Operators of small assembly and machine-tending cells need an electric two-finger parallel gripper for a collaborative arm. Air lines are unwelcome there, and people work within reach. The gripper lifts small parts from trays, some of them oily, and must not drop them when power fails. A trapped person must be able to free a hand without power. The setter adjusts force and speed on the gripper itself.

The operator does its own repairs. It wants to swap a faulty gripper without opening it, and to change or recut the fingers for each part. Use is indoors and dry, at about 500,000 grips a year.

The wrist is 75 mm across, with a flange to ISO 9409-1-50-4-M6. Its 8-pole M8 socket in the side gives 24 V at 0.6 A.

The maker sells 500 a year. It is an automation firm with machining and assembly of its own. Nearby suppliers offer sheet metal, castings, printing, plastics, gears, heat treatment, coatings and electronics.

| Target | Value |
|---|---|
| Grip force, both fingers added | 100 N |
| Stroke, both fingers added | 20 mm |
| Part width | 32 to 42 mm |
| Speed of each finger | 20 mm/s |
| Payload at friction 0.1, safety factor 2 | 0.5 kg |
| Power | 12 W at most |
| Mass | 1.1 kg at most |
| Flange face to fingertip | 150 mm at most |
| Fingers free below the body | 65 mm at least |
| Body in plan, cable loop aside | 135 x 90 mm at most |
| Force on a trapped hand (ISO/TS 15066) | 140 N steady, 280 N momentary |
| Sideways knock at a fingertip | 150 N without damage |
| Touch protection | IP20 |
| Price to the operator | 1,800 euros at most |

# The design

## What 100 N asks of long fingers

Each finger grips with 50 N. At friction 0.1 the two faces hold 2 x 50 x 0.1 = 10 N, twice the weight of 0.5 kg.

The hard cases are accidents. If one finger touches first, it takes the whole drive force. If it strikes at speed, the rotor's energy comes on top; I design for about 200 N. The fingers reach 74 mm below the body, so every force has a long lever.

## A low body under the wrist

At the limits, 150 mm less 65 mm of finger leaves 85 mm. The wrist plate takes 15 and the guides with their frame about 22, which leaves 48 mm for the drive.

| Choice | Alternative | Why it loses |
|---|---|---|
| Flat motor on top of a spur train | Motor, planetary head and brake in line | 18 + about 25 + 15 = 58 mm; there are 48 |
| Spur train | Strain-wave reducer | Low enough, but would take a large share of an 1,800 euro price |
| Spur train with power-off brake | Self-locking worm | Holds the part, but nobody can push the jaws apart |
| A rail and two carriages for each jaw | One carriage for each jaw | 14.6 N·m in a strike; one short carriage is rated for about 7 |
| Separate wrist plate | Frame bolted straight to the wrist | The body must be opened to reach the M6 screws |

## Two rails side by side

The strike acts 10 mm above the fingertip and is answered at the rack, 73 mm higher: 200 x 73 = 14.6 N·m. Two size 9 carriages 54 mm apart carry 14,600 / 54 = 270 N each, against a static rating of 2.55 kN. The 95 mm rail just holds the outer carriage when the jaw is open.

Each slider is a channel. Its outer wall aligns the carriages, and the rail lies against the inner wall of its seat in the frame. The opposite walls stand 0.15 mm clear. Rack and jaw are dowelled to the slider, so nobody adjusts the mesh.

The sliders lie 0.4 mm apart and close the body's underside between the jaws. A 4 mm pin in a 14 mm notch of each rack gives 10 mm of travel, and the opening runs from 28 to 48 mm.

## Forty to one in 7 mm

A 22-tooth pinion of module 0.5 drives both racks at a radius of 5.5 mm, so 100 N needs 0.55 N·m. Three meshes of module 0.4 give 54/20 x 60/18 x 80/18 = 40. At an assumed efficiency of 0.8 the motor gives 0.55 / (40 x 0.8) = 17.2 mN·m; it is rated at 23. The wheels grow along the train, so it lies in two levels in a 7 mm deep room.

At 20 mm/s the motor turns at 1,390 rpm. That takes 6.4 V of back-EMF and 0.39 A x 14 ohms = 5.5 V, half the supply.

If one jaw takes 200 N alone, tooth pressure makes that 213 N on the overhung pinion. The needle bearing above it carries 213 x 26.7 / 14.6 = 390 N, well inside its rating of over 2 kN. A ball bearing in the gear plate holds the shaft's upper end.

## When a finger meets a hand

The driver cuts the current at 0.43 A in hardware. At 44 mN·m/A that gives 0.43 x 44 x 40 / 5.5 = 138 N if the gears lose nothing, just under the 140 N allowed on a hand; a cut at 0.47 A would let 150 N through. At the assumed efficiency of 0.8 the jaws get 110 N, and 100 N needs at least 0.73. The steady force must be measured before release. After a strike at full speed, friction in the gears can hold the cushion wound up above that force, at up to 138 / 0.8 = 172 N. The motor must be made to back off after a strike, and the force measured then too.

The rotor holds an estimated 0.04 J at full speed. The output wheel therefore runs free on its shaft and drives a hub through three preloaded springs. Each has a rate of 81,500 / (8 x 4³ x 8.5) = 18.7 N/mm and is fitted 0.6 mm short. Three at 8 mm radius hold stiff up to 3 x 11.2 x 8 / 5.5 = 49 N at the jaws, then yield. Pins end the twist at about 13 degrees. I estimate a peak of 205 N. But a loss-free train would bring 40 + 138 x 1.29 = 218 N·mm by the time the pins meet at about 240 N, and the springs take only about 186. The back-off must come early enough, or the cushion give further.

## Keeping the grip, and letting go

The brake is geared to the first stage at the motor's ratio. Holding 100 N takes 100 x 5.5 / 40 = 13.8 mN·m; it gives 60. A rubber button in the back wall lifts it by hand, and the jaws can then be pushed apart.

## Pieces and how they are made

At 500 a year, moulds pay only for the shell and lid. A shell milled from solid would turn over four fifths of its block into chips. The frame stays milled: a casting would need the same bores and rail seats cut afterwards.

| Pieces | Material | Process |
|---|---|---|
| Frame, gear plate, top plate | 6061-T6 | Milled; related bores in one set-up |
| Shell, lid | ABS | Moulded, with draft |
| Fingers | Acetal | Milled; soft on parts, easy to recut |
| Jaws | 42CrMo4 | Milled from pre-hardened bar; thin but stiff |
| Sliders | 7075-T6 | Milled; channel and dowel holes in one set-up |
| Racks | C45 | Milled, teeth cut and induction-hardened |
| Shaft, wheels, pinions | 16MnCr5 | Turned, hobbed, case-hardened |
| Cushion hub | 42CrMo4 | Turned, milled, broached |
| Cushion springs | Spring steel | Coiled, ends ground, shot-peened |
| Magnet cap | 7075-T6 | Turned from hexagon; non-magnetic |
| Panel carrier, membrane | PC, PET | Milled; embossed hot and cut |
| Gaskets | Foam | Cut from adhesive sheet |
| Boards | FR4 | Etched and reflowed |

Motor, brake, guides, bearings, bushes, gland, plugs and fasteners are catalogue parts.

## Leads that never flex

All electrics sit on the frame or gear plate, so no lead bends when the jaws move. The tool cable enters through a gland in the right wall. Motor, brake, panel and encoder each have a keyed plug on the main board. The encoder reads a magnet on the output shaft, which turns 104 degrees over the full stroke, so position is known at power-up.

## Built from the frame outwards, repaired from outside

1. Pins and needle bearing go into the frame, and the output shaft enters from below.
2. Each slider, with rack, carriages and rail, is offered up and screwed from above.
3. Gears, cushion and hub drop in. The gear plate closes them, with motor and brake already on it.
4. The magnet cap clamps hub and ball bearing; boards and panel follow.
5. The shell slides up from below. Lid and jaws close the body.

The wrist plate stays on the arm. The body hangs from it by four M4 screws reached beside the wrist, and two sleeves on the front posts let it fit one way only. The same 3 mm key changes the fingers.

## Check against the brief

| Target | Verdict |
|---|---|
| 100 N | To be tested: 110 N at the current cut and the assumed efficiency of 0.8, too little below 0.73, where only less friction helps; each unit must be calibrated |
| 20 mm stroke; 32 to 42 mm parts | Met: 28 to 48 mm |
| 20 mm/s | Met by calculation |
| 0.5 kg | To be tested with the grip force: factor 2.0 at 100 N |
| 12 W | Met: about 7 W moving at full force, 0.3 A of the socket's 0.6 |
| 1.1 kg | Met: the pieces add up to about 950 g |
| 150 mm to the tip | Met: 135 |
| 65 mm free finger | Met: 71 below the jaws' feet, 74 below the shell |
| 135 x 90 mm | Met: 120 x 78 over gland and button |
| 140 N steady | To be tested: a loss-free train would reach 138 N at the cut of 0.43 A; friction may hold 172 N after a strike unless the motor backs off |
| 280 N momentary | To be tested: 205 N estimated, near the end of the cushion's travel; a loss-free train would hit the pins, which must be prevented |
| 150 N knock | To be tested: 150 x 82.5 mm = 12.4 N·m of roll, mostly on the outer carriage, rated for about 11.8; its share must be worked out, and a larger guide fitted if that is too much |
| Grip kept, hand release | To be tested: the brake holds four times what is needed, but the force lost while it closes and the release effort are not yet known |
| IP20 | Met with fingers fitted: gaps under 8 mm, 12.5 allowed. Missed without them, at 13 mm: the sliders must grow by 1 mm |
| Swap without opening | Met: four outside screws and the M8 plug; the wrist plate is drawn to ISO 9409-1-50-4-M6 |
| Force and speed set on the gripper | To be tested: two keys and ten lamps serve it, with software still to be written |
| 500,000 grips a year | To be tested; the polymer gear bushes are the likely limit |
| 1,800 euros | Not costed, which must be done before release; served by spur gears, stock guides and moulded covers |

Two weak spots stay open. The underside is open to dust and liquid; with oily parts about, it needs a wiper or skirt. The rail screws lie under the gears, so a worn rail means stripping the train; the operator must be asked whether its repairers can do that.

design.py (build123d, millimetres) builds the pieces and their assembly, and ends with product, the parts list, where each made piece names the folder of its shop programs. Its other words: bodies: what moves as one, the first standing still; joins: how the copies of a body hold; joints: a tree, each at 0 in the pose drawn; holds_by: the pair that keeps a setting, or hand, or load; stops: copies that meet at the end of a range; couples: gears, screws, belts and cables; cables: drawn only; order: each copy with the way it comes from, and how far; show: about six seconds of the product at work; stands: false if it is held, hung or bolted down; mounted: what a wall, door or bench holds; hosted: borne by the machine named in part_of; part_of: the larger machine; yearly: how many are made in a year; spec: the ratings, loads, sizes and flows of such a product; drives: what moves each axis; tools: tool points with their payload. Part 1 of 2:

FILE: design.py
"""Electric two-finger parallel gripper for a collaborative arm: 100 N, 20 mm stroke, 24 V.

A flat brushless motor turns a central pinion through three spur meshes (40:1) and a spring cushion.
The pinion moves two racks; each lies in a long slider that runs on a ball rail of its own and carries a jaw.
A power-off brake keeps the grip; a button in the back wall frees it. The closed body hangs under its wrist plate by four screws.
Gears, racks and guides are greased; every screw has a locking patch.
"""
import math

from build123d import *


# ---- Shell
SHELL_W, SHELL_D, SHELL_H, SHELL_R = 106, 76, 46, 5
SHELL_Z, SHELL_EDGE_R = 74, 2.5
WALL, DRAFT = 2.4, 0.5
WINDOW_W, WINDOW_H, WINDOW_R, WINDOW_EDGE_R, PANEL_Z = 53, 28, 2.5, 0.8, 103
OPENING_W, OPENING_D, OPENING_R = 86, 46.6, 2
SHELL_SCREWS = [(x, y) for x in (-32, 32) for y in (-28, 28)]
TOWER_D, TOWER_BORE, TOWER_FLOOR, RIB = 9, 6.4, 2, 1.3
DRAIN_AT, DRAIN_D = (-44, -29), 5
GLAND_Y, GLAND_Z, GLAND_HOLE, GLAND_THREAD, GLAND_NUT_T = 15.5, 110.5, 8.3, 5, 2.5
RELEASE_Z, RELEASE_HOLE, RELEASE_STROKE, RELEASE_REACH = 111, 10, 1.5, 16.5  # the brake's plunger, and its button in the back wall
RELEASE_CAP_Y = SHELL_D / 2 - (SHELL_Z + SHELL_H - RELEASE_Z) * math.tan(math.radians(DRAFT))
RIM_LIP, RIM_DEPTH = 1.1, 1.9  # the rebate that takes the lid

# ---- Top plate, which stays on the wrist; its neck is the tool side of ISO 9409-1-50-4-M6
TOP_W, TOP_D, TOP_H, TOP_R, TOP_CHAMFER, TOP_Z = 100, 70, 8, 4, 1.5, SHELL_Z + SHELL_H
NECK_D, NECK_H = 63, 7
SPIGOT_D, SPIGOT_H, FLANGE_PCD, FLANGE_DOWEL, FLANGE_FLOOR = 31.48, 3, 50, 6, 4.5  # the M6 stand 5.5 into the wrist
FLANGE_BOLTS, SPIGOT_LEAD_IN = (45, 135, 225, 315), 0.5
TOP_RIM, TOP_POCKET, TOP_CORNER = 2, 6.2, 15
HOLLOW_H, SPIGOT_HOLLOW_D, SPIGOT_HOLLOW_H = 12, 26, 16
HOLLOW_HALF = [(10, -28, 4.2), (10, -10, 8), (28, -10, 4.2), (28, 10, 4.2), (10, 10, 4), (10, 19.5, 4.2)]
HOLLOW = HOLLOW_HALF + [(-x, y, radius) for x, y, radius in reversed(HOLLOW_HALF)]
TOP_CBORE_D, TOP_CBORE_H, FLANGE_CBORE_D = 7.5, 4.2, 11

# ---- Lid, which shuts the body and nests in the top plate
LID_T, LID_H, LID_PLAY, LID_DRAFT, LID_EDGE_R, LID_ROOT_R = 1.2, 7.2, 0.2, 2, 1.8, 0.3
LID_Z, LID_INSET, HAT_PLAY = TOP_Z - LID_T, RIM_LIP + LID_PLAY, 0.3
LID_SCREWS, LID_THREAD, WELL_BORE = [(-10, -24), (-10, 24)], 5.8, 5.6
LID_GASKET_T, LID_GASKET_W, LID_GASKET_GRIP = 1, 2.1, 0.2  # closed-cell foam, squeezed to 0.7

# ---- Fingers and jaws; x runs outward from the gripping face
GRIP_X = 21
OPEN, CLOSE = 3, 7
FINGER_L, FINGER_T, FINGER_W, TAPER_L, TIP_T, TIP_W, FINGER_R = 71.3, 24, 40, 56, 8, 27, 3.5
FINGER_EDGE, FINGER_CBORE_D, FINGER_SEAT = 0.4, 7.6, 14.2
PLATE_W, PLATE_END, RELIEF_D, FINGER_SCREW_Y, FINGER_SCREW_Z = 34, 37, 8, 10, 45
PLATE_T, POCKET_PLAY = 4.5, 0.05
FINGER_HOLLOW_W, FINGER_HOLLOW_Z, FINGER_HOLLOW_X = 26, (52, 68), 19
FOOT_L, FOOT_Y, FOOT_T, FOOT_STEP, FOOT_STEP_Y = 18, 21, 4.7, 0.7, 0.5
FOOT_PLAN = [(0, -PLATE_W / 2, 0), (PLATE_T, -PLATE_W / 2, 0), (PLATE_T, -8, 8.5), (FOOT_L, 3, 2), (FOOT_L, FOOT_Y, 2), (0, FOOT_Y, 0)]
FOOT_CBORE_D, FOOT_CBORE_H, FOOT_DOWEL_DEPTH = 8, 2.3, 2.5
FOOT_TOP = FINGER_L + FOOT_T

# ---- Ball rails, size 9, tapped from the back: one for each jaw, with two carriages 54 apart
RAIL_L, RAIL_W, RAIL_H, RAIL_Y, GUIDE_H, BALL_LINE = 95, 9, 6.5, 11.5, 10, 4.5
RAIL_HOLES = [(20 * k, 0) for k in (-1.5, -0.5, 0.5, 1.5)]
RAIL_SCREWS = [(x, y) for y in (RAIL_Y, -RAIL_Y) for x, _ in RAIL_HOLES]
CARRIAGE_L, CARRIAGE_BODY, CARRIAGE_W, CARRIAGE_H, CARRIAGE_X = 28.9, 18.9, 20, 8, (9, -45)
CARRIAGE_HOLES, CARRIAGE_THREAD = [(x, y) for x in (-5, 5) for y in (-7.5, 7.5)], 3

# ---- Sliders, placed like the jaws. Side by side they shut the shell's opening. Seat, channel and dowels set the rack's mesh within 0.06
SLIDER_X, SLIDER_W, SLIDER_T, SLIDER_H, SLIDER_R = (CARRIAGE_X[1] - 9, FOOT_L), 22.6, 6, 13, 1
GUIDE_RELIEF = 0.15  # the rail is screwed against its seat's inner wall, the carriages against the channel's outer wall; the other walls stand clear
CHANNEL_W, CHANNEL_Y = CARRIAGE_W + GUIDE_RELIEF, RAIL_Y - GUIDE_RELIEF / 2
RAIL_SEAT_W, RAIL_SEAT_Y = RAIL_W + GUIDE_RELIEF, RAIL_Y + GUIDE_RELIEF / 2
RECESS_X, RECESS_H, RECESS_R = (-31, -7), 1, 2.2
SLIDER_CBORE_D, CARRIAGE_CBORE_H, RACK_CBORE_H, DOWEL_D, DOWEL_L = 6, 2.5, 3, 2.5, 8
CARRIAGE_SCREWS = [(at + x, RAIL_Y + y) for at in CARRIAGE_X for x, y in CARRIAGE_HOLES]
FOOT_SCREWS, FOOT_DOWELS = [(CARRIAGE_X[0], RAIL_Y + y) for y in (-4.4, 4.4)], [(CARRIAGE_X[0] + x, RAIL_Y) for x in (-6.5, 6.5)]
RAIL_Z = FOOT_TOP + SLIDER_T + GUIDE_H

# ---- Racks, placed like the jaws; a pin in the frame stands in each rack's notch and ends its travel
RACK_M, RACK_PINION, RACK_FACE, RACK_Z = 0.5, 22, 4, FOOT_TOP + SLIDER_T - RECESS_H
RACK_Y, RACK_PITCH = RACK_M * RACK_PINION / 2, math.pi * RACK_M
RACK_GAPS = [k * RACK_PITCH - GRIP_X for k in range(-4, 8)]
RACK_X, RACK_TIP, RACK_BACK = (RECESS_X[0] + 1, RECESS_X[1] - 1), RACK_Y - RACK_M, 21
RACK_SCREWS, RACK_DOWELS = [[(sum(RACK_X) / 2 + side * x, RAIL_Y) for side in (-1, 1)] for x in (3.7, 8.8)]
STOP_D, STOP_L, STOP_Y = 4, 14, 19
STOPS = [(0, STOP_Y), (0, -STOP_Y)]
NOTCH_X, NOTCH_Y = (-GRIP_X - OPEN - STOP_D / 2, -GRIP_X + CLOSE + STOP_D / 2), STOP_Y - STOP_D / 2 - 0.5
RACK_PLAN = [(RACK_X[0], RACK_TIP, 0), (RACK_X[1], RACK_TIP, 0), (RACK_X[1], RACK_BACK, 1), (NOTCH_X[1], RACK_BACK, 0), (NOTCH_X[1], NOTCH_Y, 2.2),
             (NOTCH_X[0], NOTCH_Y, 2.2), (NOTCH_X[0], RACK_BACK, 0), (RACK_X[0], RACK_BACK, 1)]

# ---- Gear train: teeth of each mesh from the motor on
MODULE, BACKLASH, PRESSURE_ANGLE = 0.4, 0.03, 20
MOTOR_TEETH, PINION_TEETH, WHEEL_TEETH, OUTPUT_TEETH = 20, 18, (54, 60), 80
WHEEL_FACE, PINION_FACE, MOTOR_FACE, OUTPUT_FACE = 2.5, 3.3, 3, 3.2
STAGE_L = WHEEL_FACE + PINION_FACE
WHEEL_BORE, STAGE_BORE, MOTOR_SHAFT, MOTOR_FLAT = 5.5, 3.5, 4, 1.5
PRESS, GLUE_GAP = 0.02, 0.02  # interference of pressed seats; play of bonded ones
GEAR_PIN_D, GEAR_PIN_L, GEAR_PIN_DEPTH, BUSH_FLANGE = 2, 12, 3, 0.5
BUSH_D, BUSH_BORE = STAGE_BORE + 0.03, GEAR_PIN_D + 0.09  # as bought; pressed in, the bore closes by 0.04 and runs 0.05 clear
WAY_2, WAY_1, WAY_MOTOR, WAY_BRAKE = 150, 203, 280, 80  # each axis as seen from the one it drives


def polar(radius, angle, start=(0, 0)):
    return (start[0] + radius * math.cos(math.radians(angle)), start[1] + radius * math.sin(math.radians(angle)))


AXIS_2 = polar(MODULE * (OUTPUT_TEETH + PINION_TEETH) / 2, WAY_2)
AXIS_1 = polar(MODULE * (WHEEL_TEETH[1] + PINION_TEETH) / 2, WAY_1, AXIS_2)
MOTOR_AT, BRAKE_AT = [polar(MODULE * (WHEEL_TEETH[0] + MOTOR_TEETH) / 2, way, AXIS_1) for way in (WAY_MOTOR, WAY_BRAKE)]
STAGE_AXES = [AXIS_1, AXIS_2]

# ---- Frame
FRAME_W, FRAME_D, FRAME_Z, BED_Z, FLOOR_Z, DECK_Z = 99, 69, 87.5, 90.5, 96, 103
LOW_Z = FLOOR_Z + 0.6
POST_D, SLEEVE_D, SLEEVE_L, POST_THREAD, PAD_D = 10, 6, 4, 12, 7
POSTS = [(x * (FRAME_W - POST_D) / 2, y * (FRAME_D - POST_D) / 2) for x in (-1, 1) for y in (-1, 1)]
SLEEVES = [POSTS[0], POSTS[2]]  # on the two front posts, so that the body meets the top plate one way only
PANEL_Y, PANEL_SCREW_X, PANEL_SCREW_Z, PANEL_THREAD = -30.5, 31, 100.5, 6
FX, FY = FRAME_W / 2, FRAME_D / 2
FRAME_HALF = [(22.5, -24.5, 6.5), (27, PANEL_Y, 1), (38, PANEL_Y, 6.5), (42, -FY, 3), (FX, -FY, POST_D / 2), (FX, FY, POST_D / 2), (29, FY, 3), (24, 28.5, 6.5)]
FRAME_PLAN = FRAME_HALF + [(-x, y, radius) for x, y, radius in reversed(FRAME_HALF)]
STEP_PLAN = [(22.5, -22.5, 6.5), (60, -22.5, 0), (60, 45, 0), (22.5, 45, 0)]
GEAR_ROOM = [(-43.5, -22.3, 12), (17.5, -22.3, 16), (17.5, 26, 18), (-43.5, 26, 12)]
GLAND_WAY = [(x, GLAND_Y + y, 3.2) for x, y in ((RAIL_L / 2, -8.5), (58, -8.5), (58, 8.5), (RAIL_L / 2, 8.5))]  # the shell slides off with its gland and cable
NEEDLE_BORE, NEEDLE_D, NEEDLE_W, NEEDLE_Z, NEEDLE_LIP_D, NEEDLE_BOSS_D = 8, 12, 8, 91.2, 9, 13.8
NEEDLE_SEAT, NEEDLE_TOP = NEEDLE_D - 0.02, NEEDLE_Z + NEEDLE_W  # R6
DECK_SCREWS, DECK_DOWELS = [(-46, -20.5), (-46.4, 13), (18, -17.5), (18, 24)], [(-45.5, 19.5), (19.7, -10.5)]
DECK_THREAD, DECK_DOWEL_DEPTH, SHELL_THREAD = 6, 5, 7
LEAD_IN, SLIP, SLEEVE_ROOM = 0.3, 0.02, SLEEVE_L / 2 + 0.2

# ---- Output shaft: it floats in the needle bearing and hangs in the ball bearing. Wheel and hub slide on, and the magnet cap screws them down
PINION_Z, OUTPUT_PINION_FACE, OUTPUT_Z = RACK_Z + 0.3, 4.7, NEEDLE_TOP + 0.3
OUTPUT_BORE, HUB_BORE, FLAT_Y = 7, 6, 2.5
WHEEL_JOURNAL, JOURNAL_D = OUTPUT_BORE - 0.04, HUB_BORE - 0.01
HUB_Z, HUB_D, HUB_T, HUB_BOSS, COLLAR_D = OUTPUT_Z + OUTPUT_FACE + 0.2, 29.8, 3.3, 1.1, 8
BEARING_BORE, BEARING_D, BEARING_W, BEARING_RING_D, BEARING_LIP_D, BEARING_Z = 6, 13, 5, 8.2, 11.4, HUB_Z + HUB_T + HUB_BOSS
BEARING_SEAT, CAP_Z = BEARING_D + GLUE_GAP, BEARING_Z + BEARING_W  # the outer ring is bonded with retaining compound
SHAFT_L, SHAFT_THREAD = CAP_Z - 0.3 - PINION_Z, 6
CAP_FLATS, CAP_H, CAP_STEP, CAP_STUD, CAP_RELIEF_D, CAP_RELIEF_W = 9, 4.2, 0.5, 5.5, 2.3, 1.5
MAGNET_D, MAGNET_H = 6, 2.5
MAGNET_SEAT_D = MAGNET_D + 0.05

# ---- Cushion: three springs lie half in the wheel and half in the hub. At the jaws they give from 49 N on, at about 140 N/mm; pins end the twist at 240 N
SPRING_WIRE, SPRING_D, SPRING_COILS, SPRING_FREE, SPRING_L, SPRING_R = 1, 5, 8.5, 14.2, 13.6, 8
SPRING_Z, SPRING_WAYS = OUTPUT_Z + OUTPUT_FACE, (60, 180, 300)
POCKET_W, POCKET_R, WHEEL_POCKET, HUB_POCKET = 7.2, 1.1, 2.5, 2.5
CUSHION_PIN, CUSHION_PIN_L, CUSHION_PIN_R, CUSHION_WAYS, CUSHION_SLOT_W, CUSHION_SWING = 2.5, 6, 12.4, (0, 120, 240), 2.9, 12.5
CUSHION_PINS = [polar(CUSHION_PIN_R, a) for a in CUSHION_WAYS]

# ---- Gear plate with motor and brake
DECK_T, DOME_D, DOME_H, BOSS_D, BOARD_BOSS_H, NECK_BOSS_D, NECK_BOSS_H = 3, 33, 4.7, 6, 6, 16, CAP_Z - DECK_Z
DECK_PLAN = [(-FX, -24, 2), (-41, -24, 6), (-37, -28, 3), (38.5, -28, 3), (38.5, -18.5, 3), (23, -18.5, 4.5), (23, 24.5, 4.5), (38.5, 24.5, 3),
             (38.5, 33, 3), (-32, 33, 3), (-41, 24, 6), (-FX, 24, 2)]
HUB_ROOM_D, HUB_ROOM_H = HUB_D + 0.8, 3.5
MOTOR_D, MOTOR_H, MOTOR_PILOT, MOTOR_HOLES = 32, 18, 12, [polar(11, a) for a in (30, 150, 270)]
BRAKE_D, BRAKE_H, BRAKE_PILOT, BRAKE_HOLES = 22, 15, 9, [polar(8.5, a) for a in (30, 150, 270)]  # both pinions pass their pilot holes
MOTOR_Z, MOTOR_TAB, DRIVE_PINION_Z = DECK_Z + DECK_T, (18, -2), DECK_Z - 0.3 - MOTOR_FACE

# ---- Boards and their plugs (JST GH, 1.25 mm)
BOARD_T = 1.6
MAIN_W, MAIN_L, MAIN_AT, MAIN_Z = 30, 60, (23.5, 3), DECK_Z + BOARD_BOSS_H
MAIN_HOLES = [(x, y) for x in (-11.5, 11.5) for y in (-26.5, 26.5)]
MAIN_SOCKETS = {"J1": (6, 11, 11, 90), "J2": (8, -11, -15.5, -90), "J3": (2, -11, 19, -90), "J4": (4, -11, 8, -90), "J5": (4, 0, -26, 0)}  # poles, x, y, turn
ENCODER_W, ENCODER_L, ENCODER_HOLES, SPACER_L, ENCODER_SOCKET_X = 14, 27, [(0, -10.5), (0, 10.5)], 6, 3.4
ENCODER_Z = DECK_Z + NECK_BOSS_H + SPACER_L
PANEL_SOCKET_AT = (0, 11.4)
POLE, SOCKET_H, SOCKET_D, PLUG_L, PLUG_OUT = 1.25, 4.05, 4.25, 5.7, 3.2

# ---- Panel: x to the right, y up, from the middle of the window
PANEL_W, PANEL_H, CARRIER_T = 70, 30, 2
MEMBRANE_W, MEMBRANE_T = 56, 0.28  # overlay film, left unglued round the keys
KEYS, KEY_W, KEY_R, KEY_RISE, KEY_DOME_D, KEY_DOME = [(6.5, 1.8), (18.7, 1.8)], 9.6, 2.5, 0.5, 8, 0.2
LAMPS, LAMP_D, LAMP_HOLE = [(-20, 7.7), (-12, 7.7), (-4, 7.7), (-18.5, -1.8), (-6, -1.8)], 2.4, 2.6
STRIP_Y, STRIP_W, STRIP_H, BLUE_D = -9.6, 45, 3.4, 3
BLUE_LAMPS = [(7.7 * k, STRIP_Y) for k in range(-2, 3)]
WEDGE, ENGRAVE = [(-20, 2.2, 0.5), (-3.7, 2.2, 0.5), (-3.7, 4.6, 0.5), (-20, 3.3, 0.5)], 0.1  # the scale of the three lamps
PANEL_HOLES = [(x, PANEL_SCREW_Z - PANEL_Z) for x in (-PANEL_SCREW_X, PANEL_SCREW_X)]
WINDOW_GASKET_T, WINDOW_GASKET_HOLE = 1.5, (52.4, 27)  # closed-cell foam between membrane and shell, squeezed to 1; the window's dark border
SWITCH_ROOM, PANEL_CBORE_D, PANEL_CBORE_H, LENS_DEPTH, LENS_PLAY = (6.4, 4.6), 5, 0.7, 1, 0.1

# ---- Tool cable; its plug is M8 x 1, eight poles (IEC 61076-2-104), six of them used
PLUG_AT, PLUG_D, PLUG_NUT, PLUG_BODY, CABLE_D = (37.5, 0, 156), 9.5, 6, 22, 5
PLUG_WAIST_D, PLUG_WAIST_L = 9, 10

# Metric coarse threads: pitch, clearance hole, countersink
PITCH = {2: 0.4, 2.5: 0.45, 3: 0.5, 4: 0.7, 6: 1}
CLEAR = {2: 2.4, 2.5: 2.9, 3: 3.4, 4: 4.5, 6: 6.6}
SINK = {2.5: 5.6, 3: 6.72, 4: 8.96}
UP, DOWN = (Align.CENTER, Align.CENTER, Align.MIN), (Align.CENTER, Align.CENTER, Align.MAX)


# ---- Features; holes run down from the current locations
def plan(corners):
    """A face from corners (x, y, radius)."""
    face = Face(Wire.make_polygon([(x, y) for x, y, _ in corners]))
    for x, y, radius in corners:
        if radius:
            face = face.fillet_2d(radius, [face.vertices().sort_by_distance((x, y, 0))[0]])
    return face if face.normal_at().Z > 0 else -face


def faces_at(points, z, below=False):
    """Locations on a face that looks up, or on one that looks down."""
    return Locations(*[Pos(x, y, z) * Rot(180 * below, 0, 0) for x, y in points])


def bore(d, depth, lead_in=0.0):
    Cylinder(d / 2, depth, align=DOWN, mode=Mode.SUBTRACT)
    if lead_in:
        Cone(d / 2, d / 2 + lead_in, lead_in, align=DOWN, mode=Mode.SUBTRACT)


def tapped(d, depth):
    bore(d, depth)
    bore(d - PITCH[d], depth + 3 * PITCH[d])


def reamed(d, depth):
    bore(d, depth, 0.2)
    bore(round(d - 0.2, 1), depth + 0.6)


def countersunk(d, depth):
    bore(CLEAR[d], depth, (SINK[d] - CLEAR[d]) / 2)


def flatted(d, flat):
    """A round with a flat on +y."""
    with BuildSketch() as section:
        Circle(d / 2)
        with Locations((0, flat)):
            Rectangle(d, d, align=(Align.CENTER, Align.MIN), mode=Mode.SUBTRACT)
    return section.sketch


def gear(module, teeth):
    """The face of an involute spur gear, with a tooth on +x."""
    pitch_r = module * teeth / 2
    base_r, root_r, tip_r = pitch_r * math.cos(math.radians(PRESSURE_ANGLE)), pitch_r - 1.25 * module, pitch_r + module
    start_r = max(base_r, root_r)

    def involute(r):
        angle = math.acos(min(base_r / r, 1))
        return math.tan(angle) - angle

    def flank(r, middle, side):
        half = (math.pi * module / 2 - BACKLASH) / (2 * pitch_r) + involute(pitch_r) - involute(r)
        return polar(r, middle + side * math.degrees(half))

    edges = []
    for k in range(teeth):
        here, after = 360 * k / teeth, 360 * (k + 1) / teeth
        for side in (-1, 1):
            edges.append(Edge.make_three_point_arc(*[flank(r, here, side) for r in (start_r, (pitch_r + tip_r + start_r) / 3, tip_r)]))
            if root_r < start_r:
                edges.append(Edge.make_line(flank(root_r, here, side), flank(start_r, here, side)))
        edges.append(Edge.make_line(flank(tip_r, here, -1), flank(tip_r, here, 1)))
        edges.append(Edge.make_line(flank(root_r, here, 1), flank(root_r, after, -1)))
    return Face(Wire(edges))


# ---- Outside
def rim_outline(inset):
    """The outline of the shell's rim, drawn in."""
    with BuildSketch() as outline:
        RectangleRounded(SHELL_W - 2 * inset, SHELL_D - 2 * inset, SHELL_R - inset)
    return outline.sketch


def shell_room():
    """The room inside the shell with the lid's rebate, less four screw towers and their ribs."""
    tower_h, lean = FRAME_Z - SHELL_Z, math.tan(math.radians(DRAFT))
    with BuildPart() as room:
        with BuildSketch(Plane.XY.offset(SHELL_H)):
            add(rim_outline(WALL))
        extrude(amount=WALL - SHELL_H, taper=DRAFT)
        with Locations(*SHELL_SCREWS):
            Cone(TOWER_D / 2, TOWER_D / 2 - 2 * lean * tower_h, tower_h, align=UP, mode=Mode.SUBTRACT)
        with BuildSketch():
            with Locations(*[(x, math.copysign(SHELL_D / 2 - 4, y)) for x, y in SHELL_SCREWS]):
                Rectangle(RIB + 0.2, 8)
        extrude(amount=tower_h - 3, taper=2 * DRAFT, mode=Mode.SUBTRACT)
        fillet(room.edges().group_by(Axis.Z)[0], 0.6)
        with BuildSketch(Plane.XY.offset(SHELL_H)):
            add(rim_outline(RIM_LIP))
        extrude(amount=-RIM_DEPTH, taper=DRAFT)
    return room.part


def shell_window():
    with BuildPart() as window:
        with BuildSketch(Plane.XZ.offset(SHELL_D / 2 - 2 * WALL)):
            with Locations((0, PANEL_Z - SHELL_Z)):
                RectangleRounded(WINDOW_W, WINDOW_H, WINDOW_R)
        extrude(amount=3 * WALL, taper=-2 * DRAFT)
    return window.part


def shell_gland_hole():
    with BuildPart() as hole:
        with BuildSketch(Plane.YZ.offset(SHELL_W / 2 - 2 * WALL)):
            with Locations((GLAND_Y, GLAND_Z - SHELL_Z)):
                Circle(GLAND_HOLE / 2)
        extrude(amount=3 * WALL)
    return hole.part


def shell_release_hole():
    with BuildPart() as hole:
        with BuildSketch(Plane.XZ.offset(2 * WALL - SHELL_D / 2)):
            with Locations((BRAKE_AT[0], RELEASE_Z - SHELL_Z)):
                Circle(RELEASE_HOLE / 2)
        extrude(amount=-3 * WALL)
    return hole.part


def make_shell():
    seat = FRAME_Z - SHELL_Z - TOWER_FLOOR
    with BuildPart() as shell:
        with BuildSketch(Plane.XY.offset(SHELL_H)):
            RectangleRounded(SHELL_W, SHELL_D, SHELL_R)
        extrude(amount=-SHELL_H, taper=DRAFT)
        fillet(shell.edges().group_by(Axis.Z)[0], SHELL_EDGE_R)
        add(shell_window(), mode=Mode.SUBTRACT)
        fillet(shell.faces().filter_by(GeomType.PLANE).sort_by(Axis.Y)[0].inner_wires()[0].edges(), WINDOW_EDGE_R)
        add(shell_room(), mode=Mode.SUBTRACT)
        add([shell_gland_hole(), shell_release_hole()], mode=Mode.SUBTRACT)
        with BuildSketch():
            RectangleRounded(OPENING_W, OPENING_D, OPENING_R)
            with Locations(DRAIN_AT):
                Circle(DRAIN_D / 2)
        extrude(amount=WALL + 1, taper=2 * DRAFT, mode=Mode.SUBTRACT)
        with Locations(*SHELL_SCREWS):
            Cone(TOWER_BORE / 2, TOWER_BORE / 2 - seat * math.tan(math.radians(2 * DRAFT)), seat, align=UP, mode=Mode.SUBTRACT)
            Cylinder(CLEAR[3] / 2, seat + TOWER_FLOOR, align=UP, mode=Mode.SUBTRACT)
    return shell.part


def top_pocket(inset=0.0):
    """The room for the lid under the top plate: an octagon that leaves the corners solid."""
    x, y, corner = TOP_W / 2 - TOP_RIM - inset, TOP_D / 2 - TOP_RIM - inset, TOP_CORNER - inset * (2 - math.sqrt(2))
    half = [(x - corner, -y), (x, corner - y), (x, y - corner), (x - corner, y)]
    return plan([(side * u, side * v, 6 - inset) for side in (1, -1) for u, v in half])


def lid_room():
    """z = 0 is the underside of the lid's flange."""
    with BuildPart() as room:
        extrude(top_pocket(HAT_PLAY + LID_T), LID_H - LID_T, taper=LID_DRAFT)
        fillet(room.edges().group_by(Axis.Z)[-1], LID_EDGE_R - LID_T)
    return room.part


def lid_wells(d, depth):
    """Two drafted plugs that reach down from the lid's top."""
    with BuildPart() as wells:
        with faces_at(LID_SCREWS, LID_H):
            Cone(d / 2 - depth * math.tan(math.radians(2 * DRAFT)), d / 2, depth, align=DOWN)
    return wells.part


WELL_D, WELL_DEPTH = WELL_BORE + 2 * LID_T, LID_Z + LID_H - DECK_Z - NECK_BOSS_H


def make_lid():
    """A hat over motor and boards, screwed down in two wells. Its flange lies in the shell's rim, and the frame's posts pass through it."""
    with BuildPart() as lid:
        extrude(top_pocket(HAT_PLAY), LID_H, taper=LID_DRAFT)
        fillet(lid.edges().group_by(Axis.Z)[-1], LID_EDGE_R)
        extrude(rim_outline(LID_INSET), LID_T)
        fillet(lid.faces().filter_by(Plane.XY).sort_by(Axis.Z)[1].inner_wires()[0].edges(), LID_ROOT_R)
        add(lid_room(), mode=Mode.SUBTRACT)
        add(lid_wells(WELL_D, WELL_DEPTH))
        fillet([edge for wire in lid.faces().filter_by(Plane.XY).sort_by(Axis.Z)[-2].inner_wires() for edge in wire.edges()], LID_ROOT_R)
        add(lid_wells(WELL_BORE, WELL_DEPTH - LID_T), mode=Mode.SUBTRACT)
        with faces_at(LID_SCREWS, LID_H):
            bore(CLEAR[2.5], WELL_DEPTH)
        with faces_at(POSTS, LID_T):
            bore(POST_D + 2 * LID_PLAY, LID_T)
    return lid.part


def make_lid_gasket():
    """Seals the lid on the shell's ledge and round the four posts."""
    with BuildPart() as gasket:
        with BuildSketch():
            add(rim_outline(LID_INSET))
            add(rim_outline(LID_INSET + LID_GASKET_W), mode=Mode.SUBTRACT)
            with Locations(*POSTS):
                Circle(POST_D / 2 + LID_GASKET_W)
                Circle(POST_D / 2 - LID_GASKET_GRIP, mode=Mode.SUBTRACT)
        extrude(amount=LID_GASKET_T)
    return gasket.part


def make_top_plate():
    flange = TOP_H + NECK_H
    with BuildPart() as plate:
        with BuildSketch():
            RectangleRounded(TOP_W, TOP_D, TOP_R)
        extrude(amount=TOP_H)
        chamfer(plate.edges().group_by(Axis.Z)[-1], TOP_CHAMFER)
        Cylinder(NECK_D / 2, flange, align=UP)
        Cylinder(SPIGOT_D / 2, flange + SPIGOT_H, align=UP)
        chamfer(plate.edges().group_by(Axis.Z)[-1], SPIGOT_LEAD_IN)
        extrude(top_pocket(), TOP_POCKET, mode=Mode.SUBTRACT)
        extrude(plan(HOLLOW), HOLLOW_H, mode=Mode.SUBTRACT)
        Cylinder(SPIGOT_HOLLOW_D / 2, SPIGOT_HOLLOW_H, align=UP, mode=Mode.SUBTRACT)
        with Locations(*[polar(FLANGE_PCD / 2, a) for a in FLANGE_BOLTS]):
            Cylinder(CLEAR[6] / 2, flange, align=UP, mode=Mode.SUBTRACT)
            Cylinder(FLANGE_CBORE_D / 2, flange - FLANGE_FLOOR, align=UP, mode=Mode.SUBTRACT)
        with faces_at([(0, FLANGE_PCD / 2)], flange):
            bore(FLANGE_DOWEL - PRESS, flange, LEAD_IN)
        with faces_at(POSTS, TOP_H):
            bore(CLEAR[4], TOP_H)
            bore(TOP_CBORE_D, TOP_CBORE_H)
        with faces_at(SLEEVES, 0, below=True):
            bore(SLEEVE_D + SLIP, SLEEVE_ROOM, LEAD_IN)
    return plate.part


def finger_blank():
    """The finger before its pocket and holes: a wedge with a straight root, rounded on its outer side."""
    with BuildPart() as blank:
        with BuildSketch(Plane.XZ):
            Polygon((0, 0), (TIP_T, 0), (FINGER_T, TAPER_L), (FINGER_T, FINGER_L), (0, FINGER_L), align=None)
        extrude(amount=FINGER_W / 2, both=True)
        with BuildSketch(Plane.YZ):
            half = [(TIP_W / 2, 0), (FINGER_W / 2, TAPER_L), (FINGER_W / 2, FINGER_L)]
            Polygon(*half, *[(-y, z) for y, z in reversed(half)], align=None)
        extrude(amount=FINGER_T, mode=Mode.INTERSECT)
        tip = blank.edges().group_by(Axis.Z)[0].filter_by(lambda e: e.center().X > 1)
        flanks = blank.edges().filter_by(lambda e: e.bounding_box().min.X > 1 and e.bounding_box().size.Z > 1)
        fillet(tip + flanks, FINGER_R)
    return blank.part


def finger_hollow():
    """Takes weight out of the root, behind the jaw's plate."""
    with BuildSketch(Plane.YZ) as hollow:
        with Locations((0, sum(FINGER_HOLLOW_Z) / 2)):
            RectangleRounded(FINGER_HOLLOW_W, FINGER_HOLLOW_Z[1] - FINGER_HOLLOW_Z[0], 5.2)
    return hollow.sketch


def make_finger():
    half = PLATE_W / 2 + POCKET_PLAY
    with BuildPart() as finger:
        add(finger_blank())
        chamfer(finger.faces().sort_by(Axis.X)[0].edges().filter_by(lambda e: e.center().Z < FINGER_L - 1), FINGER_EDGE)
        with BuildSketch(Plane.YZ):
            with Locations((0, PLATE_END - POCKET_PLAY)):
                Rectangle(2 * half, FINGER_L, align=(Align.CENTER, Align.MIN))
                with GridLocations(2 * half - RELIEF_D, 0, 2, 1):
                    Circle(RELIEF_D / 2)
        extrude(amount=PLATE_T, mode=Mode.SUBTRACT)
        extrude(finger_hollow(), FINGER_HOLLOW_X, mode=Mode.SUBTRACT)
        with Locations(*[Pos(FINGER_T, y, FINGER_SCREW_Z) * Rot(0, 90, 0) for y in (-FINGER_SCREW_Y, FINGER_SCREW_Y)]):
            bore(CLEAR[4], FINGER_T)
            bore(FINGER_CBORE_D, FINGER_T - FINGER_SEAT)
    return finger.part


def make_jaw():
    """An L: the foot is dowelled under its slider and stepped to pass the other; the plate runs down in the finger. z = 0 is the foot's underside."""
    with BuildPart() as jaw:
        extrude(plan(FOOT_PLAN), FOOT_T)
        Box(PLATE_T, PLATE_W, FINGER_L - PLATE_END, align=(Align.MIN, Align.CENTER, Align.MAX))
        with Locations((0, FOOT_STEP_Y, FOOT_T)):
            Box(FOOT_L, PLATE_W, FOOT_STEP, align=(Align.MIN, Align.MAX, Align.MAX), mode=Mode.SUBTRACT)
        with faces_at(FOOT_SCREWS, 0, below=True):
            bore(CLEAR[4], FOOT_T)
            bore(FOOT_CBORE_D, FOOT_CBORE_H)
        with faces_at(FOOT_DOWELS, FOOT_T):
            reamed(DOWEL_D + SLIP, FOOT_DOWEL_DEPTH + 0.3)
        with Locations(*[Pos(PLATE_T, y, FINGER_SCREW_Z - FINGER_L) * Rot(0, 90, 0) for y in (-FINGER_SCREW_Y, FINGER_SCREW_Y)]):
            bore(4, PLATE_T)
    return jaw.part


# ---- Mechanism
SLIDER_PLAN = [(SLIDER_X[i], RAIL_Y + side * SLIDER_W / 2, SLIDER_R) for i, side in ((0, -1), (1, -1), (1, 1), (0, 1))]
RECESS_PLAN = [(RECESS_X[0], -5, 0), (RECESS_X[1], -5, 0), (RECESS_X[1], CHANNEL_Y + CHANNEL_W / 2, RECESS_R), (RECESS_X[0], CHANNEL_Y + CHANNEL_W / 2, RECESS_R)]


def make_slider():
    """A channel whose outer wall lines up both carriages; the rack lies in a recess between them. z = 0 is its underside."""
    with BuildPart() as slider:
        extrude(plan(SLIDER_PLAN), SLIDER_H)
        with Locations((0, CHANNEL_Y, SLIDER_T)):
            Box(2 * RAIL_L, CHANNEL_W, SLIDER_H, align=UP, mode=Mode.SUBTRACT)
        extrude(Pos(0, 0, SLIDER_T - RECESS_H) * plan(RECESS_PLAN), SLIDER_H, mode=Mode.SUBTRACT)
        for points, depth in ((CARRIAGE_SCREWS, CARRIAGE_CBORE_H), (RACK_SCREWS, RACK_CBORE_H)):
            with faces_at(points, 0, below=True):
                bore(CLEAR[3], SLIDER_T)
                bore(SLIDER_CBORE_D, depth)
        with faces_at(FOOT_SCREWS, 0, below=True):
            bore(4, SLIDER_T)
        with faces_at(FOOT_DOWELS + RACK_DOWELS, 0, below=True):
            bore(DOWEL_D - PRESS, SLIDER_T, 0.2)
    return slider.part


def make_rack():
    slope, gap = math.tan(math.radians(PRESSURE_ANGLE)), RACK_PITCH / 4 + BACKLASH / 2
    with BuildPart() as rack:
        extrude(plan(RACK_PLAN), RACK_FACE)
        with BuildSketch():
            with Locations(*[(x, RACK_Y) for x in RACK_GAPS]):
                tip, root = gap + RACK_M * slope, gap - 1.25 * RACK_M * slope
                Polygon((-tip, -RACK_M), (tip, -RACK_M), (root, 1.25 * RACK_M), (-root, 1.25 * RACK_M), align=None)
        extrude(amount=RACK_FACE, mode=Mode.SUBTRACT)
        with faces_at(RACK_SCREWS, 0, below=True):
            bore(3, RACK_FACE)
        with faces_at(RACK_DOWELS, 0, below=True):
            bore(DOWEL_D + SLIP, RACK_FACE, 0.2)
    return rack.part


def make_frame():
    """The rails lie in its underside, the gears in its top. z = 0 is the face of the four pads that the shell is screwed to."""
    bed, floor, deck, top = BED_Z - FRAME_Z, FLOOR_Z - FRAME_Z, DECK_Z - FRAME_Z, TOP_Z - FRAME_Z
    with BuildPart() as frame:
        extrude(Pos(0, 0, bed) * plan(FRAME_PLAN), deck - bed)
        for room in (STEP_PLAN, GEAR_ROOM):
            extrude(Pos(0, 0, floor) * plan(room), deck, mode=Mode.SUBTRACT)
        with faces_at(POSTS, bed):
            Cylinder(POST_D / 2, top - bed, align=UP)
        with faces_at([(0, 0)], floor):
            Cylinder(NEEDLE_BOSS_D / 2, NEEDLE_TOP - FLOOR_Z, align=UP)
        with BuildSketch():
            with Locations(*SHELL_SCREWS):
                Circle(PAD_D / 2)
            add(plan(FRAME_PLAN), mode=Mode.INTERSECT)
        extrude(amount=bed)
        with Locations((0, RAIL_SEAT_Y), (0, -RAIL_SEAT_Y)):
            Box(FRAME_W, RAIL_SEAT_W, RAIL_Z - FRAME_Z, align=UP, mode=Mode.SUBTRACT)
        extrude(plan(GLAND_WAY), deck, mode=Mode.SUBTRACT)
        with faces_at([(0, 0)], NEEDLE_TOP - FRAME_Z):
            bore(NEEDLE_LIP_D, deck)
            bore(NEEDLE_SEAT, NEEDLE_W, LEAD_IN)
        with faces_at(RAIL_SCREWS, floor):
            countersunk(4, floor)
        with faces_at(STAGE_AXES, floor):
            bore(GEAR_PIN_D + GLUE_GAP, GEAR_PIN_DEPTH, 0.2)
            bore(GEAR_PIN_D - 0.2, floor)
        with faces_at(STOPS, floor):
            bore(STOP_D - PRESS, floor, 0.2)
        with faces_at(DECK_SCREWS, deck):
            tapped(3, DECK_THREAD)
        with faces_at(DECK_DOWELS, deck):
            reamed(3 - PRESS, DECK_DOWEL_DEPTH)
        with faces_at(POSTS, top):
            tapped(4, POST_THREAD)
        with faces_at(SLEEVES, top):
            bore(SLEEVE_D + GLUE_GAP, SLEEVE_L / 2, LEAD_IN)
        with faces_at(SHELL_SCREWS, 0, below=True):
            tapped(3, SHELL_THREAD)
        with Locations(*[Pos(x, PANEL_Y, PANEL_SCREW_Z - FRAME_Z) * Rot(90, 0, 0) for x, _ in PANEL_HOLES]):
            tapped(2.5, PANEL_THREAD)
    return frame.part


BOARD_BOSSES = [(MAIN_AT[0] + x, MAIN_AT[1] + y) for x, y in MAIN_HOLES]
MOTOR_SCREWS = [(MOTOR_AT[0] + x, MOTOR_AT[1] + y) for x, y in MOTOR_HOLES]
BRAKE_SCREWS = [(BRAKE_AT[0] + x, BRAKE_AT[1] + y) for x, y in BRAKE_HOLES]


def bearing_boss():
    """Round the ball bearing, with an ear for each of the encoder board's screws."""
    with BuildSketch() as boss:
        Circle(NECK_BOSS_D / 2)
        SlotCenterToCenter(math.dist(*ENCODER_HOLES), 4.4, rotation=90)
        fillet(boss.vertices().filter_by(lambda v: 1 < abs(v.Y) < NECK_BOSS_D / 2), 4.2)
    return boss.sketch


def make_gear_plate():
    """Closes the gear room, and carries the ball bearing, motor, brake, two boards and the lid."""
    with BuildPart() as plate:
        extrude(plan(DECK_PLAN), DECK_T)
        Cylinder(DOME_D / 2, DOME_H, align=UP)
        for points, height in ((BOARD_BOSSES, BOARD_BOSS_H), (LID_SCREWS, NECK_BOSS_H)):
            with Locations(*points):
                Cylinder(BOSS_D / 2, height, align=UP)
        extrude(bearing_boss(), NECK_BOSS_H)
        with faces_at([(0, 0)], 0, below=True):
            bore(HUB_ROOM_D, HUB_ROOM_H)
        with faces_at([(0, 0)], NECK_BOSS_H):
            bore(BEARING_LIP_D, NECK_BOSS_H)
            bore(BEARING_SEAT, BEARING_W, LEAD_IN)
        for at, d in ((MOTOR_AT, MOTOR_PILOT), (BRAKE_AT, BRAKE_PILOT)):
            with faces_at([at], DECK_T):
                bore(d + SLIP, DECK_T, LEAD_IN)
        for points, d in ((STAGE_AXES, GEAR_PIN_D), (DECK_DOWELS, 3)):
            with faces_at(points, 0, below=True):
                bore(d + SLIP, DECK_T, LEAD_IN)
        for points, d in ((MOTOR_SCREWS, 3), (BRAKE_SCREWS, 2.5)):
            with faces_at(points, 0, below=True):
                countersunk(d, DECK_T)
        for points, d in ((DECK_SCREWS, CLEAR[3]), (BOARD_BOSSES, 2.5), (ENCODER_HOLES, 2)):
            with faces_at(points, NECK_BOSS_H):
                bore(d, NECK_BOSS_H)
        with faces_at(LID_SCREWS, NECK_BOSS_H):
            tapped(2.5, LID_THREAD)
    return plate.part


def make_output_shaft():
    """From below: pinion, the needles' race, the wheel's journal, and the flatted seat of hub and ball bearing."""
    with BuildPart() as shaft:
        extrude(gear(RACK_M, RACK_PINION), OUTPUT_PINION_FACE, dir=(0, 0, 1))
        Cylinder(NEEDLE_BORE / 2, OUTPUT_Z - PINION_Z, align=UP)
        chamfer(shaft.edges().group_by(Axis.Z)[-1], 0.15)
        Cylinder(WHEEL_JOURNAL / 2, HUB_Z - PINION_Z, align=UP)
        Cylinder(JOURNAL_D / 2, SHAFT_L, align=UP)
        chamfer(shaft.edges().group_by(Axis.Z)[-1], LEAD_IN)
        with Locations((0, FLAT_Y, HUB_Z - PINION_Z)):
            Box(COLLAR_D, 2, SHAFT_L, align=(Align.CENTER, Align.MIN, Align.MIN), mode=Mode.SUBTRACT)
        with faces_at([(0, 0)], SHAFT_L):
            tapped(3, SHAFT_THREAD)
    return shaft.part


def spring_pockets():
    with BuildSketch() as pockets:
        with PolarLocations(SPRING_R, len(SPRING_WAYS), SPRING_WAYS[0]):
            RectangleRounded(POCKET_W, SPRING_L, POCKET_R)
    return pockets.sketch


def cushion_slots():
    with BuildSketch() as slots:
        for way in CUSHION_WAYS:
            SlotArc(Edge.make_three_point_arc(*[polar(CUSHION_PIN_R, way + k * CUSHION_SWING) for k in (-1, 0, 1)]), CUSHION_SLOT_W)
    return slots.sketch


def make_output_wheel():
    """It turns on the shaft as far as the springs give."""
    with BuildPart() as wheel:
        extrude(gear(MODULE, OUTPUT_TEETH), OUTPUT_FACE, dir=(0, 0, 1))
        with faces_at([(0, 0)], 0, below=True):
            bore(OUTPUT_BORE, OUTPUT_FACE, 0.1)
        extrude(Pos(0, 0, OUTPUT_FACE) * spring_pockets(), WHEEL_POCKET, dir=(0, 0, -1), mode=Mode.SUBTRACT)
        extrude(cushion_slots(), OUTPUT_FACE, dir=(0, 0, 1), mode=Mode.SUBTRACT)
    return wheel.part


def make_cushion_spring():
    return make_ring(SPRING_D - 2 * SPRING_WIRE, SPRING_D, SPRING_L)


def make_cushion_hub():
    with BuildPart() as hub:
        Cylinder(HUB_D / 2, HUB_T, align=UP)
        Cylinder(COLLAR_D / 2, HUB_T + HUB_BOSS, align=UP)
        extrude(flatted(HUB_BORE + SLIP, FLAT_Y + SLIP), HUB_T + HUB_BOSS, mode=Mode.SUBTRACT)
        Cone(HUB_BORE / 2 + 0.1, 0, HUB_BORE / 2 + 0.1, align=UP, mode=Mode.SUBTRACT)
        extrude(spring_pockets(), HUB_POCKET, mode=Mode.SUBTRACT)
        with faces_at(CUSHION_PINS, 0, below=True):
            bore(CUSHION_PIN - PRESS, HUB_T, 0.2)
    return hub.part


def make_stage_pinion():
    """Its wheel is pressed on the plain end, against the teeth."""
    with BuildPart() as pinion:
        Cylinder((WHEEL_BORE + PRESS) / 2, WHEEL_FACE, align=UP)
        chamfer(pinion.edges().group_by(Axis.Z)[0], 0.2)
        extrude(Pos(0, 0, WHEEL_FACE) * gear(MODULE, PINION_TEETH), PINION_FACE, dir=(0, 0, 1))
        with faces_at([(0, 0)], STAGE_L):
            bore(STAGE_BORE, STAGE_L, 0.2)
    return pinion.part


def stage_wheel(teeth):
    with BuildPart() as wheel:
        extrude(gear(MODULE, teeth), WHEEL_FACE, dir=(0, 0, 1))
        with faces_at([(0, 0)], WHEEL_FACE):
            bore(WHEEL_BORE, WHEEL_FACE, 0.2)
    return wheel.part


def make_first_wheel():
    return stage_wheel(WHEEL_TEETH[0])


def make_second_wheel():
    return stage_wheel(WHEEL_TEETH[1])


MOTOR_BORE = MOTOR_SHAFT + 2 * GLUE_GAP


def make_motor_pinion():
    """Bonded on the flatted shaft of the motor, or of the brake."""
    with BuildPart() as pinion:
        extrude(gear(MODULE, MOTOR_TEETH), MOTOR_FACE, dir=(0, 0, 1))
        extrude(flatted(MOTOR_BORE, MOTOR_FLAT + GLUE_GAP), MOTOR_FACE, mode=Mode.SUBTRACT)
        with faces_at([(0, 0)], MOTOR_FACE):
            bore(MOTOR_BORE, 0.2, 0.2)
    return pinion.part


def make_magnet_cap():
    """A screw whose hexagon head holds the magnet; its step bears on the bearing's inner ring. z = 0 is that face."""
    with BuildPart() as cap:
        with faces_at([(0, 0)], -CAP_RELIEF_W):
            Cylinder(3 / 2, CAP_STUD - CAP_RELIEF_W, align=DOWN)
        chamfer(cap.edges().group_by(Axis.Z)[0], LEAD_IN)
        Cylinder(CAP_RELIEF_D / 2, CAP_RELIEF_W, align=DOWN)
        Cylinder(COLLAR_D / 2, CAP_STEP, align=UP)
        with BuildSketch(Plane.XY.offset(CAP_STEP)):
            RegularPolygon(CAP_FLATS / 2, 6, major_radius=False)
        extrude(amount=CAP_H - CAP_STEP)
        with faces_at([(0, 0)], CAP_H):
            bore(MAGNET_SEAT_D, MAGNET_H)
    return cap.part


# ---- Panel and boards
def key_emboss(z):
    """What the two keys add over the level z: a square pillow with a round dome."""
    ball = (KEY_DOME_D**2 / 4 + KEY_DOME**2) / (2 * KEY_DOME)
    with BuildPart() as key:
        for height, inset in ((z, 0), (z + KEY_RISE, KEY_RISE / 2)):
            with BuildSketch(Plane.XY.offset(height)):
                RectangleRounded(KEY_W - 2 * inset, KEY_W - 2 * inset, KEY_R - inset)
        loft(ruled=True)
        with BuildSketch(Plane.XZ):
            with BuildLine():
                rim, crown = (KEY_DOME_D / 2, z + KEY_RISE), (0, z + KEY_RISE + KEY_DOME)
                Polyline(crown, (0, z + KEY_RISE), rim)
                RadiusArc(crown, rim, ball)
            make_face()
        revolve(axis=Axis.Z)
    return [Pos(x, y) * key.part for x, y in KEYS]


def membrane_blank():
    with BuildSketch() as blank:
        RectangleRounded(MEMBRANE_W, PANEL_H, 1)
        with Locations(*LAMPS):
            Circle(LAMP_HOLE / 2, mode=Mode.SUBTRACT)
        with Locations((0, STRIP_Y)):
            RectangleRounded(STRIP_W, STRIP_H, 0.6, mode=Mode.SUBTRACT)
    return blank.sketch


def make_membrane():
    with BuildPart() as membrane:
        extrude(membrane_blank(), MEMBRANE_T)
        add(key_emboss(MEMBRANE_T))
        add(key_emboss(0), mode=Mode.SUBTRACT)
        extrude(Pos(0, 0, MEMBRANE_T) * plan(WEDGE), -ENGRAVE, mode=Mode.SUBTRACT)
    return membrane.part


def make_window_gasket():
    with BuildPart() as gasket:
        with BuildSketch():
            RectangleRounded(MEMBRANE_W, PANEL_H, 1)
            RectangleRounded(*WINDOW_GASKET_HOLE, WINDOW_R, mode=Mode.SUBTRACT)
        extrude(amount=WINDOW_GASKET_T)
    return gasket.part


def make_panel_carrier():
    with BuildPart() as carrier:
        with BuildSketch():
            RectangleRounded(PANEL_W, PANEL_H, 1)
            with Locations(*KEYS):
                RectangleRounded(*SWITCH_ROOM, 1.1, mode=Mode.SUBTRACT)
        extrude(amount=CARRIER_T)
        for points, d in ((LAMPS, LAMP_D), (BLUE_LAMPS, BLUE_D)):
            with faces_at(points, CARRIER_T):
                bore(d + LENS_PLAY, CARRIER_T)
        with faces_at(PANEL_HOLES, CARRIER_T):
            bore(CLEAR[2.5], CARRIER_T)
            bore(PANEL_CBORE_D, PANEL_CBORE_H)
    return carrier.part


def bare_board(width, length, holes, hole_d):
    with BuildPart() as board:
        with BuildSketch():
            RectangleRounded(width, length, 1)
            with Locations(*holes):
                Circle(hole_d / 2, mode=Mode.SUBTRACT)
        extrude(amount=BOARD_T)
    return board.part


def make_main_board():
    return bare_board(MAIN_W, MAIN_L, MAIN_HOLES, 2.7)


def make_panel_board():
    return bare_board(PANEL_W, PANEL_H, PANEL_HOLES, 2.7)


def make_encoder_board():
    return bare_board(ENCODER_W, ENCODER_L, ENCODER_HOLES, 2.2)


# ---- Bought parts
def make_screw(kind, d, length):
    """kind: "cap" (ISO 4762), "button" (ISO 7380) or "sunk" (ISO 10642)."""
    key = {"cap": {2: 1.5, 2.5: 2, 4: 3}, "button": {2.5: 1.5, 3: 2, 4: 2.5, 6: 4}, "sunk": {2.5: 1.5, 3: 2, 4: 2.5}}[kind][d]
    with BuildPart() as screw:
        Cylinder(d / 2, length, align=DOWN)
        chamfer(screw.edges().group_by(Axis.Z)[0], 0.12 * d)
        if kind == "cap":
            top = d
            Cylinder({2: 3.8, 2.5: 4.5, 4: 7}[d] / 2, top, align=UP)
            chamfer(screw.edges().group_by(Axis.Z)[-1], 0.1 * d)
        elif kind == "button":
            top = 0.55 * d
            Cylinder({2.5: 4.7, 3: 5.7, 4: 7.6, 6: 10.5}[d] / 2, top, align=UP)
            fillet(screw.edges().group_by(Axis.Z)[-1], 0.45 * d)
        else:
            top = 0
            Cone(d / 2, SINK[d] / 2, (SINK[d] - d) / 2, align=DOWN)
        with BuildSketch(Plane.XY.offset(top)):
            RegularPolygon(key / 2, 6, major_radius=False)
        extrude(amount=-0.42 * d, mode=Mode.SUBTRACT)
    return screw.part


def make_pin(d, length):
    with BuildPart() as pin:
        Cylinder(d / 2, length, align=UP)
        chamfer(pin.edges().filter_by(GeomType.CIRCLE), 0.1 * d)
    return pin.part


def make_ring(inner, outer, length):
    with BuildPart() as ring:
        Cylinder(outer / 2, length, align=UP)
        Cylinder(inner / 2, length, align=UP, mode=Mode.SUBTRACT)
    return ring.part


def make_bearing_outer():
    """The outer ring with its balls and shields."""
    with BuildPart() as ring:
        add(make_ring(BEARING_LIP_D, BEARING_D, BEARING_W))
        with Locations((0, 0, 0.3)):
            add(make_ring(BEARING_RING_D + 0.1, BEARING_LIP_D, BEARING_W - 0.6))
    return ring.part


def make_gear_bush():
    with BuildPart() as bush:
        Cylinder(BUSH_D / 2, 2.5, align=UP)
        Cylinder(2.5, BUSH_FLANGE, align=DOWN)
        Cylinder(BUSH_BORE / 2, 6, mode=Mode.SUBTRACT)
    return bush.part


def rail_section(play):
    """z = 0 is the rail's back; a ball groove runs along each side."""
    with BuildSketch(Plane.YZ) as section:
        Rectangle(RAIL_W + 2 * play, RAIL_H + play, align=(Align.CENTER, Align.MAX))
        with Locations((-RAIL_W / 2, -BALL_LINE), (RAIL_W / 2, -BALL_LINE)):
            Circle(0.8 - play, mode=Mode.SUBTRACT)
    return section.sketch

def make_rail():
    with BuildPart() as rail:
        extrude(rail_section(0), RAIL_L / 2, both=True)
        with faces_at(RAIL_HOLES, 0):
            bore(4, RAIL_H)
    return rail.part


def make_carriage():
    with BuildPart() as carriage:
        with Locations((0, 0, -GUIDE_H)):
            Box(CARRIAGE_BODY, CARRIAGE_W, CARRIAGE_H, align=UP)
        with Locations((0, 0, 0.4 - GUIDE_H)):
            Box(CARRIAGE_L, CARRIAGE_W - 0.6, CARRIAGE_H - 0.4, align=UP)
        extrude(rail_section(0.02), CARRIAGE_L, both=True, mode=Mode.SUBTRACT)
        with faces_at(CARRIAGE_HOLES, -GUIDE_H, below=True):
            bore(3, CARRIAGE_THREAD)
    return carriage.part


def make_motor_stator():
    """Flange with pilot, Hall sensor board with its lead tab, bearing tube and wound core."""
    with BuildPart() as stator:
        Cylinder(MOTOR_PILOT / 2, 1.5, align=DOWN)
        Cylinder(14, 4, align=UP)
        with BuildSketch(Plane.XY.offset(4)):
            Circle(MOTOR_D / 2)
            with Locations(MOTOR_TAB):
                Rectangle(6, 10)
        extrude(amount=0.8)
        Cylinder(5, 16, align=UP)
        with BuildSketch(Plane.XY.offset(7)):
            with PolarLocations(8.5, 6):
                Rectangle(8, 6)
        extrude(amount=8)
        Cylinder(MOTOR_SHAFT / 2 + 0.02, 2 * MOTOR_H, mode=Mode.SUBTRACT)
        with faces_at(MOTOR_HOLES, 0, below=True):
            bore(3, 4)
    return stator.part


def drive_shaft(top, end):
    """The shaft of motor or brake, with the flat for its pinion."""
    with BuildPart() as shaft:
        with Locations((0, 0, top)):
            Cylinder(MOTOR_SHAFT / 2, top - end, align=DOWN)
        with Locations((0, MOTOR_FLAT, end)):
            Box(MOTOR_SHAFT, 1, MOTOR_FACE, align=(Align.CENTER, Align.MIN, Align.MIN), mode=Mode.SUBTRACT)
    return shaft.part


def make_motor_rotor():
    with BuildPart() as rotor:
        with Locations((0, 0, MOTOR_H)):
            Cylinder(MOTOR_D / 2, 12.5, align=DOWN)
        chamfer(rotor.edges().group_by(Axis.Z)[-1], 0.6)
        Cylinder(13.3, 16.05, align=UP, mode=Mode.SUBTRACT)
        add(drive_shaft(MOTOR_H, DRIVE_PINION_Z - MOTOR_Z))
    return rotor.part


def make_brake_body():
    with BuildPart() as body:
        Cylinder(BRAKE_PILOT / 2, 1.5, align=DOWN)
        Cylinder(BRAKE_D / 2, BRAKE_H, align=UP)
        chamfer(body.edges().group_by(Axis.Z)[-1], 0.5)
        with Locations((0, 0, 12.55)):
            Cylinder(9.2, 1.6, align=DOWN, mode=Mode.SUBTRACT)
            Cylinder(MOTOR_SHAFT / 2 + 0.02, BRAKE_H, align=DOWN, mode=Mode.SUBTRACT)
        with faces_at(BRAKE_HOLES, 0, below=True):
            bore(2.5, 4)
        with Locations(Pos(0, 0, RELEASE_Z - MOTOR_Z) * Rot(-90, 0, 0)):
            with Locations((0, 0, BRAKE_D / 2)):
                bore(3.04, 3)
            with Locations((0, 0, BRAKE_D / 2 - 2)):
                bore(4.1, 1 + RELEASE_STROKE)
    return body.part


def make_brake_plunger():
    """Pushed in, it lifts the brake's armature off the disc; the brake's springs push it out again. z runs out from the brake's axis."""
    with BuildPart() as plunger:
        with Locations((0, 0, BRAKE_D / 2 - 2)):
            Cylinder(2, 1, align=DOWN)
            Cylinder(1.5, RELEASE_REACH - BRAKE_D / 2 + 2, align=UP)
        with Locations((0, 0, RELEASE_REACH)):
            Cylinder(3, 1.5, align=DOWN)
    return plunger.part


def make_release_cap():
    """A rubber button on a thin cone; its rim snaps into the hole, and its pip rests on the plunger. z = 0 lies on the wall."""
    r, rim, top, pip = RELEASE_HOLE / 2, 0.8, 2.4, RELEASE_CAP_Y - BRAKE_AT[1] - RELEASE_REACH
    with BuildPart() as cap:
        with BuildSketch(Plane.XZ):
            Polygon((0, top), (2.5, top), (r - 0.6, rim), (r + 1, rim), (r + 1.5, 0), (r + 0.05, 0), (r + 0.05, -WALL), (r + 0.5, -WALL), (r - 0.2, -WALL - 0.6),
                    (r - 0.8, -WALL - 0.6), (r - 0.8, rim / 2), (2, top - 0.2 - rim / 2), (2, -pip), (0, -pip), align=None)
        revolve(axis=Axis.Z)
    return cap.part


def make_brake_disc():
    with BuildPart() as disc:
        with Locations((0, 0, 12.5)):
            Cylinder(9, 1.5, align=DOWN)
        add(drive_shaft(12.5, DRIVE_PINION_Z - MOTOR_Z))
    return disc.part


def plug_section(poles, tight=0.0):
    """A plug's outline with its key."""
    with BuildSketch() as section:
        Rectangle(POLE * (poles + 1) + tight, 2.4)
        Rectangle(POLE * poles - 1, 1.7, align=(Align.CENTER, Align.MIN))
    return section.sketch


def make_socket(poles):
    """z = 0 is its back, and its mouth looks along +z."""
    with BuildPart() as socket:
        Box(POLE * (poles - 1) + 4.5, SOCKET_D, SOCKET_H, align=UP)
        extrude(Pos(0, 0, SOCKET_H) * plug_section(poles), PLUG_OUT - PLUG_L, mode=Mode.SUBTRACT)
    return socket.part


def make_plug(poles):
    with BuildPart() as plug:
        extrude(Pos(0, 0, SOCKET_H + PLUG_OUT) * plug_section(poles, 0.04), -PLUG_L)
    return plug.part


def make_lens(d):
    with BuildPart() as lens:
        Cylinder(d / 2, LENS_DEPTH + MEMBRANE_T + 0.6, align=UP)
        fillet(lens.edges().group_by(Axis.Z)[-1], 0.7)
    return lens.part


def make_gland():
    with BuildPart() as gland:
        Cylinder(4, GLAND_THREAD, align=DOWN)
        Cylinder(5.4, 14, align=UP)
        fillet(gland.edges().group_by(Axis.Z)[-1], 2)
        for z, height in ((0, 2.5), (4, 6)):
            with BuildSketch(Plane.XY.offset(z)):
                RegularPolygon(5.5, 6, major_radius=False)
            extrude(amount=height)
        Cylinder(CABLE_D / 2, 30, mode=Mode.SUBTRACT)
    return gland.part


def make_gland_nut():
    with BuildPart() as nut:
        with BuildSketch():
            RegularPolygon(5.5, 6, major_radius=False)
            Circle(4, mode=Mode.SUBTRACT)
        extrude(amount=GLAND_NUT_T)
    return nut.part


def make_tool_plug():
    with BuildPart() as plug:
        with BuildSketch(Plane.XZ):
            r, waist, step, end = PLUG_D / 2, PLUG_WAIST_D / 2, PLUG_NUT + PLUG_WAIST_L, PLUG_NUT + PLUG_BODY
            Polygon((0, 0), (2.5, 0), (2.5, PLUG_NUT - 1.5), (waist, PLUG_NUT - 1.5), (waist, step - 0.3), (r, step), (r, end - 4), (r - 0.4, end - 2.5), (CABLE_D / 2 + 0.6, end), (0, end),
                    align=None)
        revolve(axis=Axis.Z)
    return plug.part


def make_plug_nut():
    with BuildPart() as nut:
        add(make_ring(5, PLUG_D - 0.3, PLUG_NUT - 1.5))
        with PolarLocations(PLUG_D / 2, 18):
            Cylinder(0.4, PLUG_NUT, align=UP, mode=Mode.SUBTRACT)
    return nut.part


# ---- Places
FLIP = Rot(180, 0, 0)
SIDES = [Pos(GRIP_X, 0, 0), Rot(0, 0, 180) * Pos(GRIP_X, 0, 0)]
PANEL = Pos(0, PANEL_Y, PANEL_Z) * Rot(90, 0, 0)
CARRIER_FACE = BOARD_T + CARRIER_T
MAIN = Pos(*MAIN_AT, MAIN_Z)
MAIN_PLUGS = {name: MAIN * Pos(x, y, BOARD_T) * Rot(0, 0, turn) * Pos(0, 0.4, 0) for name, (_, x, y, turn) in MAIN_SOCKETS.items()}
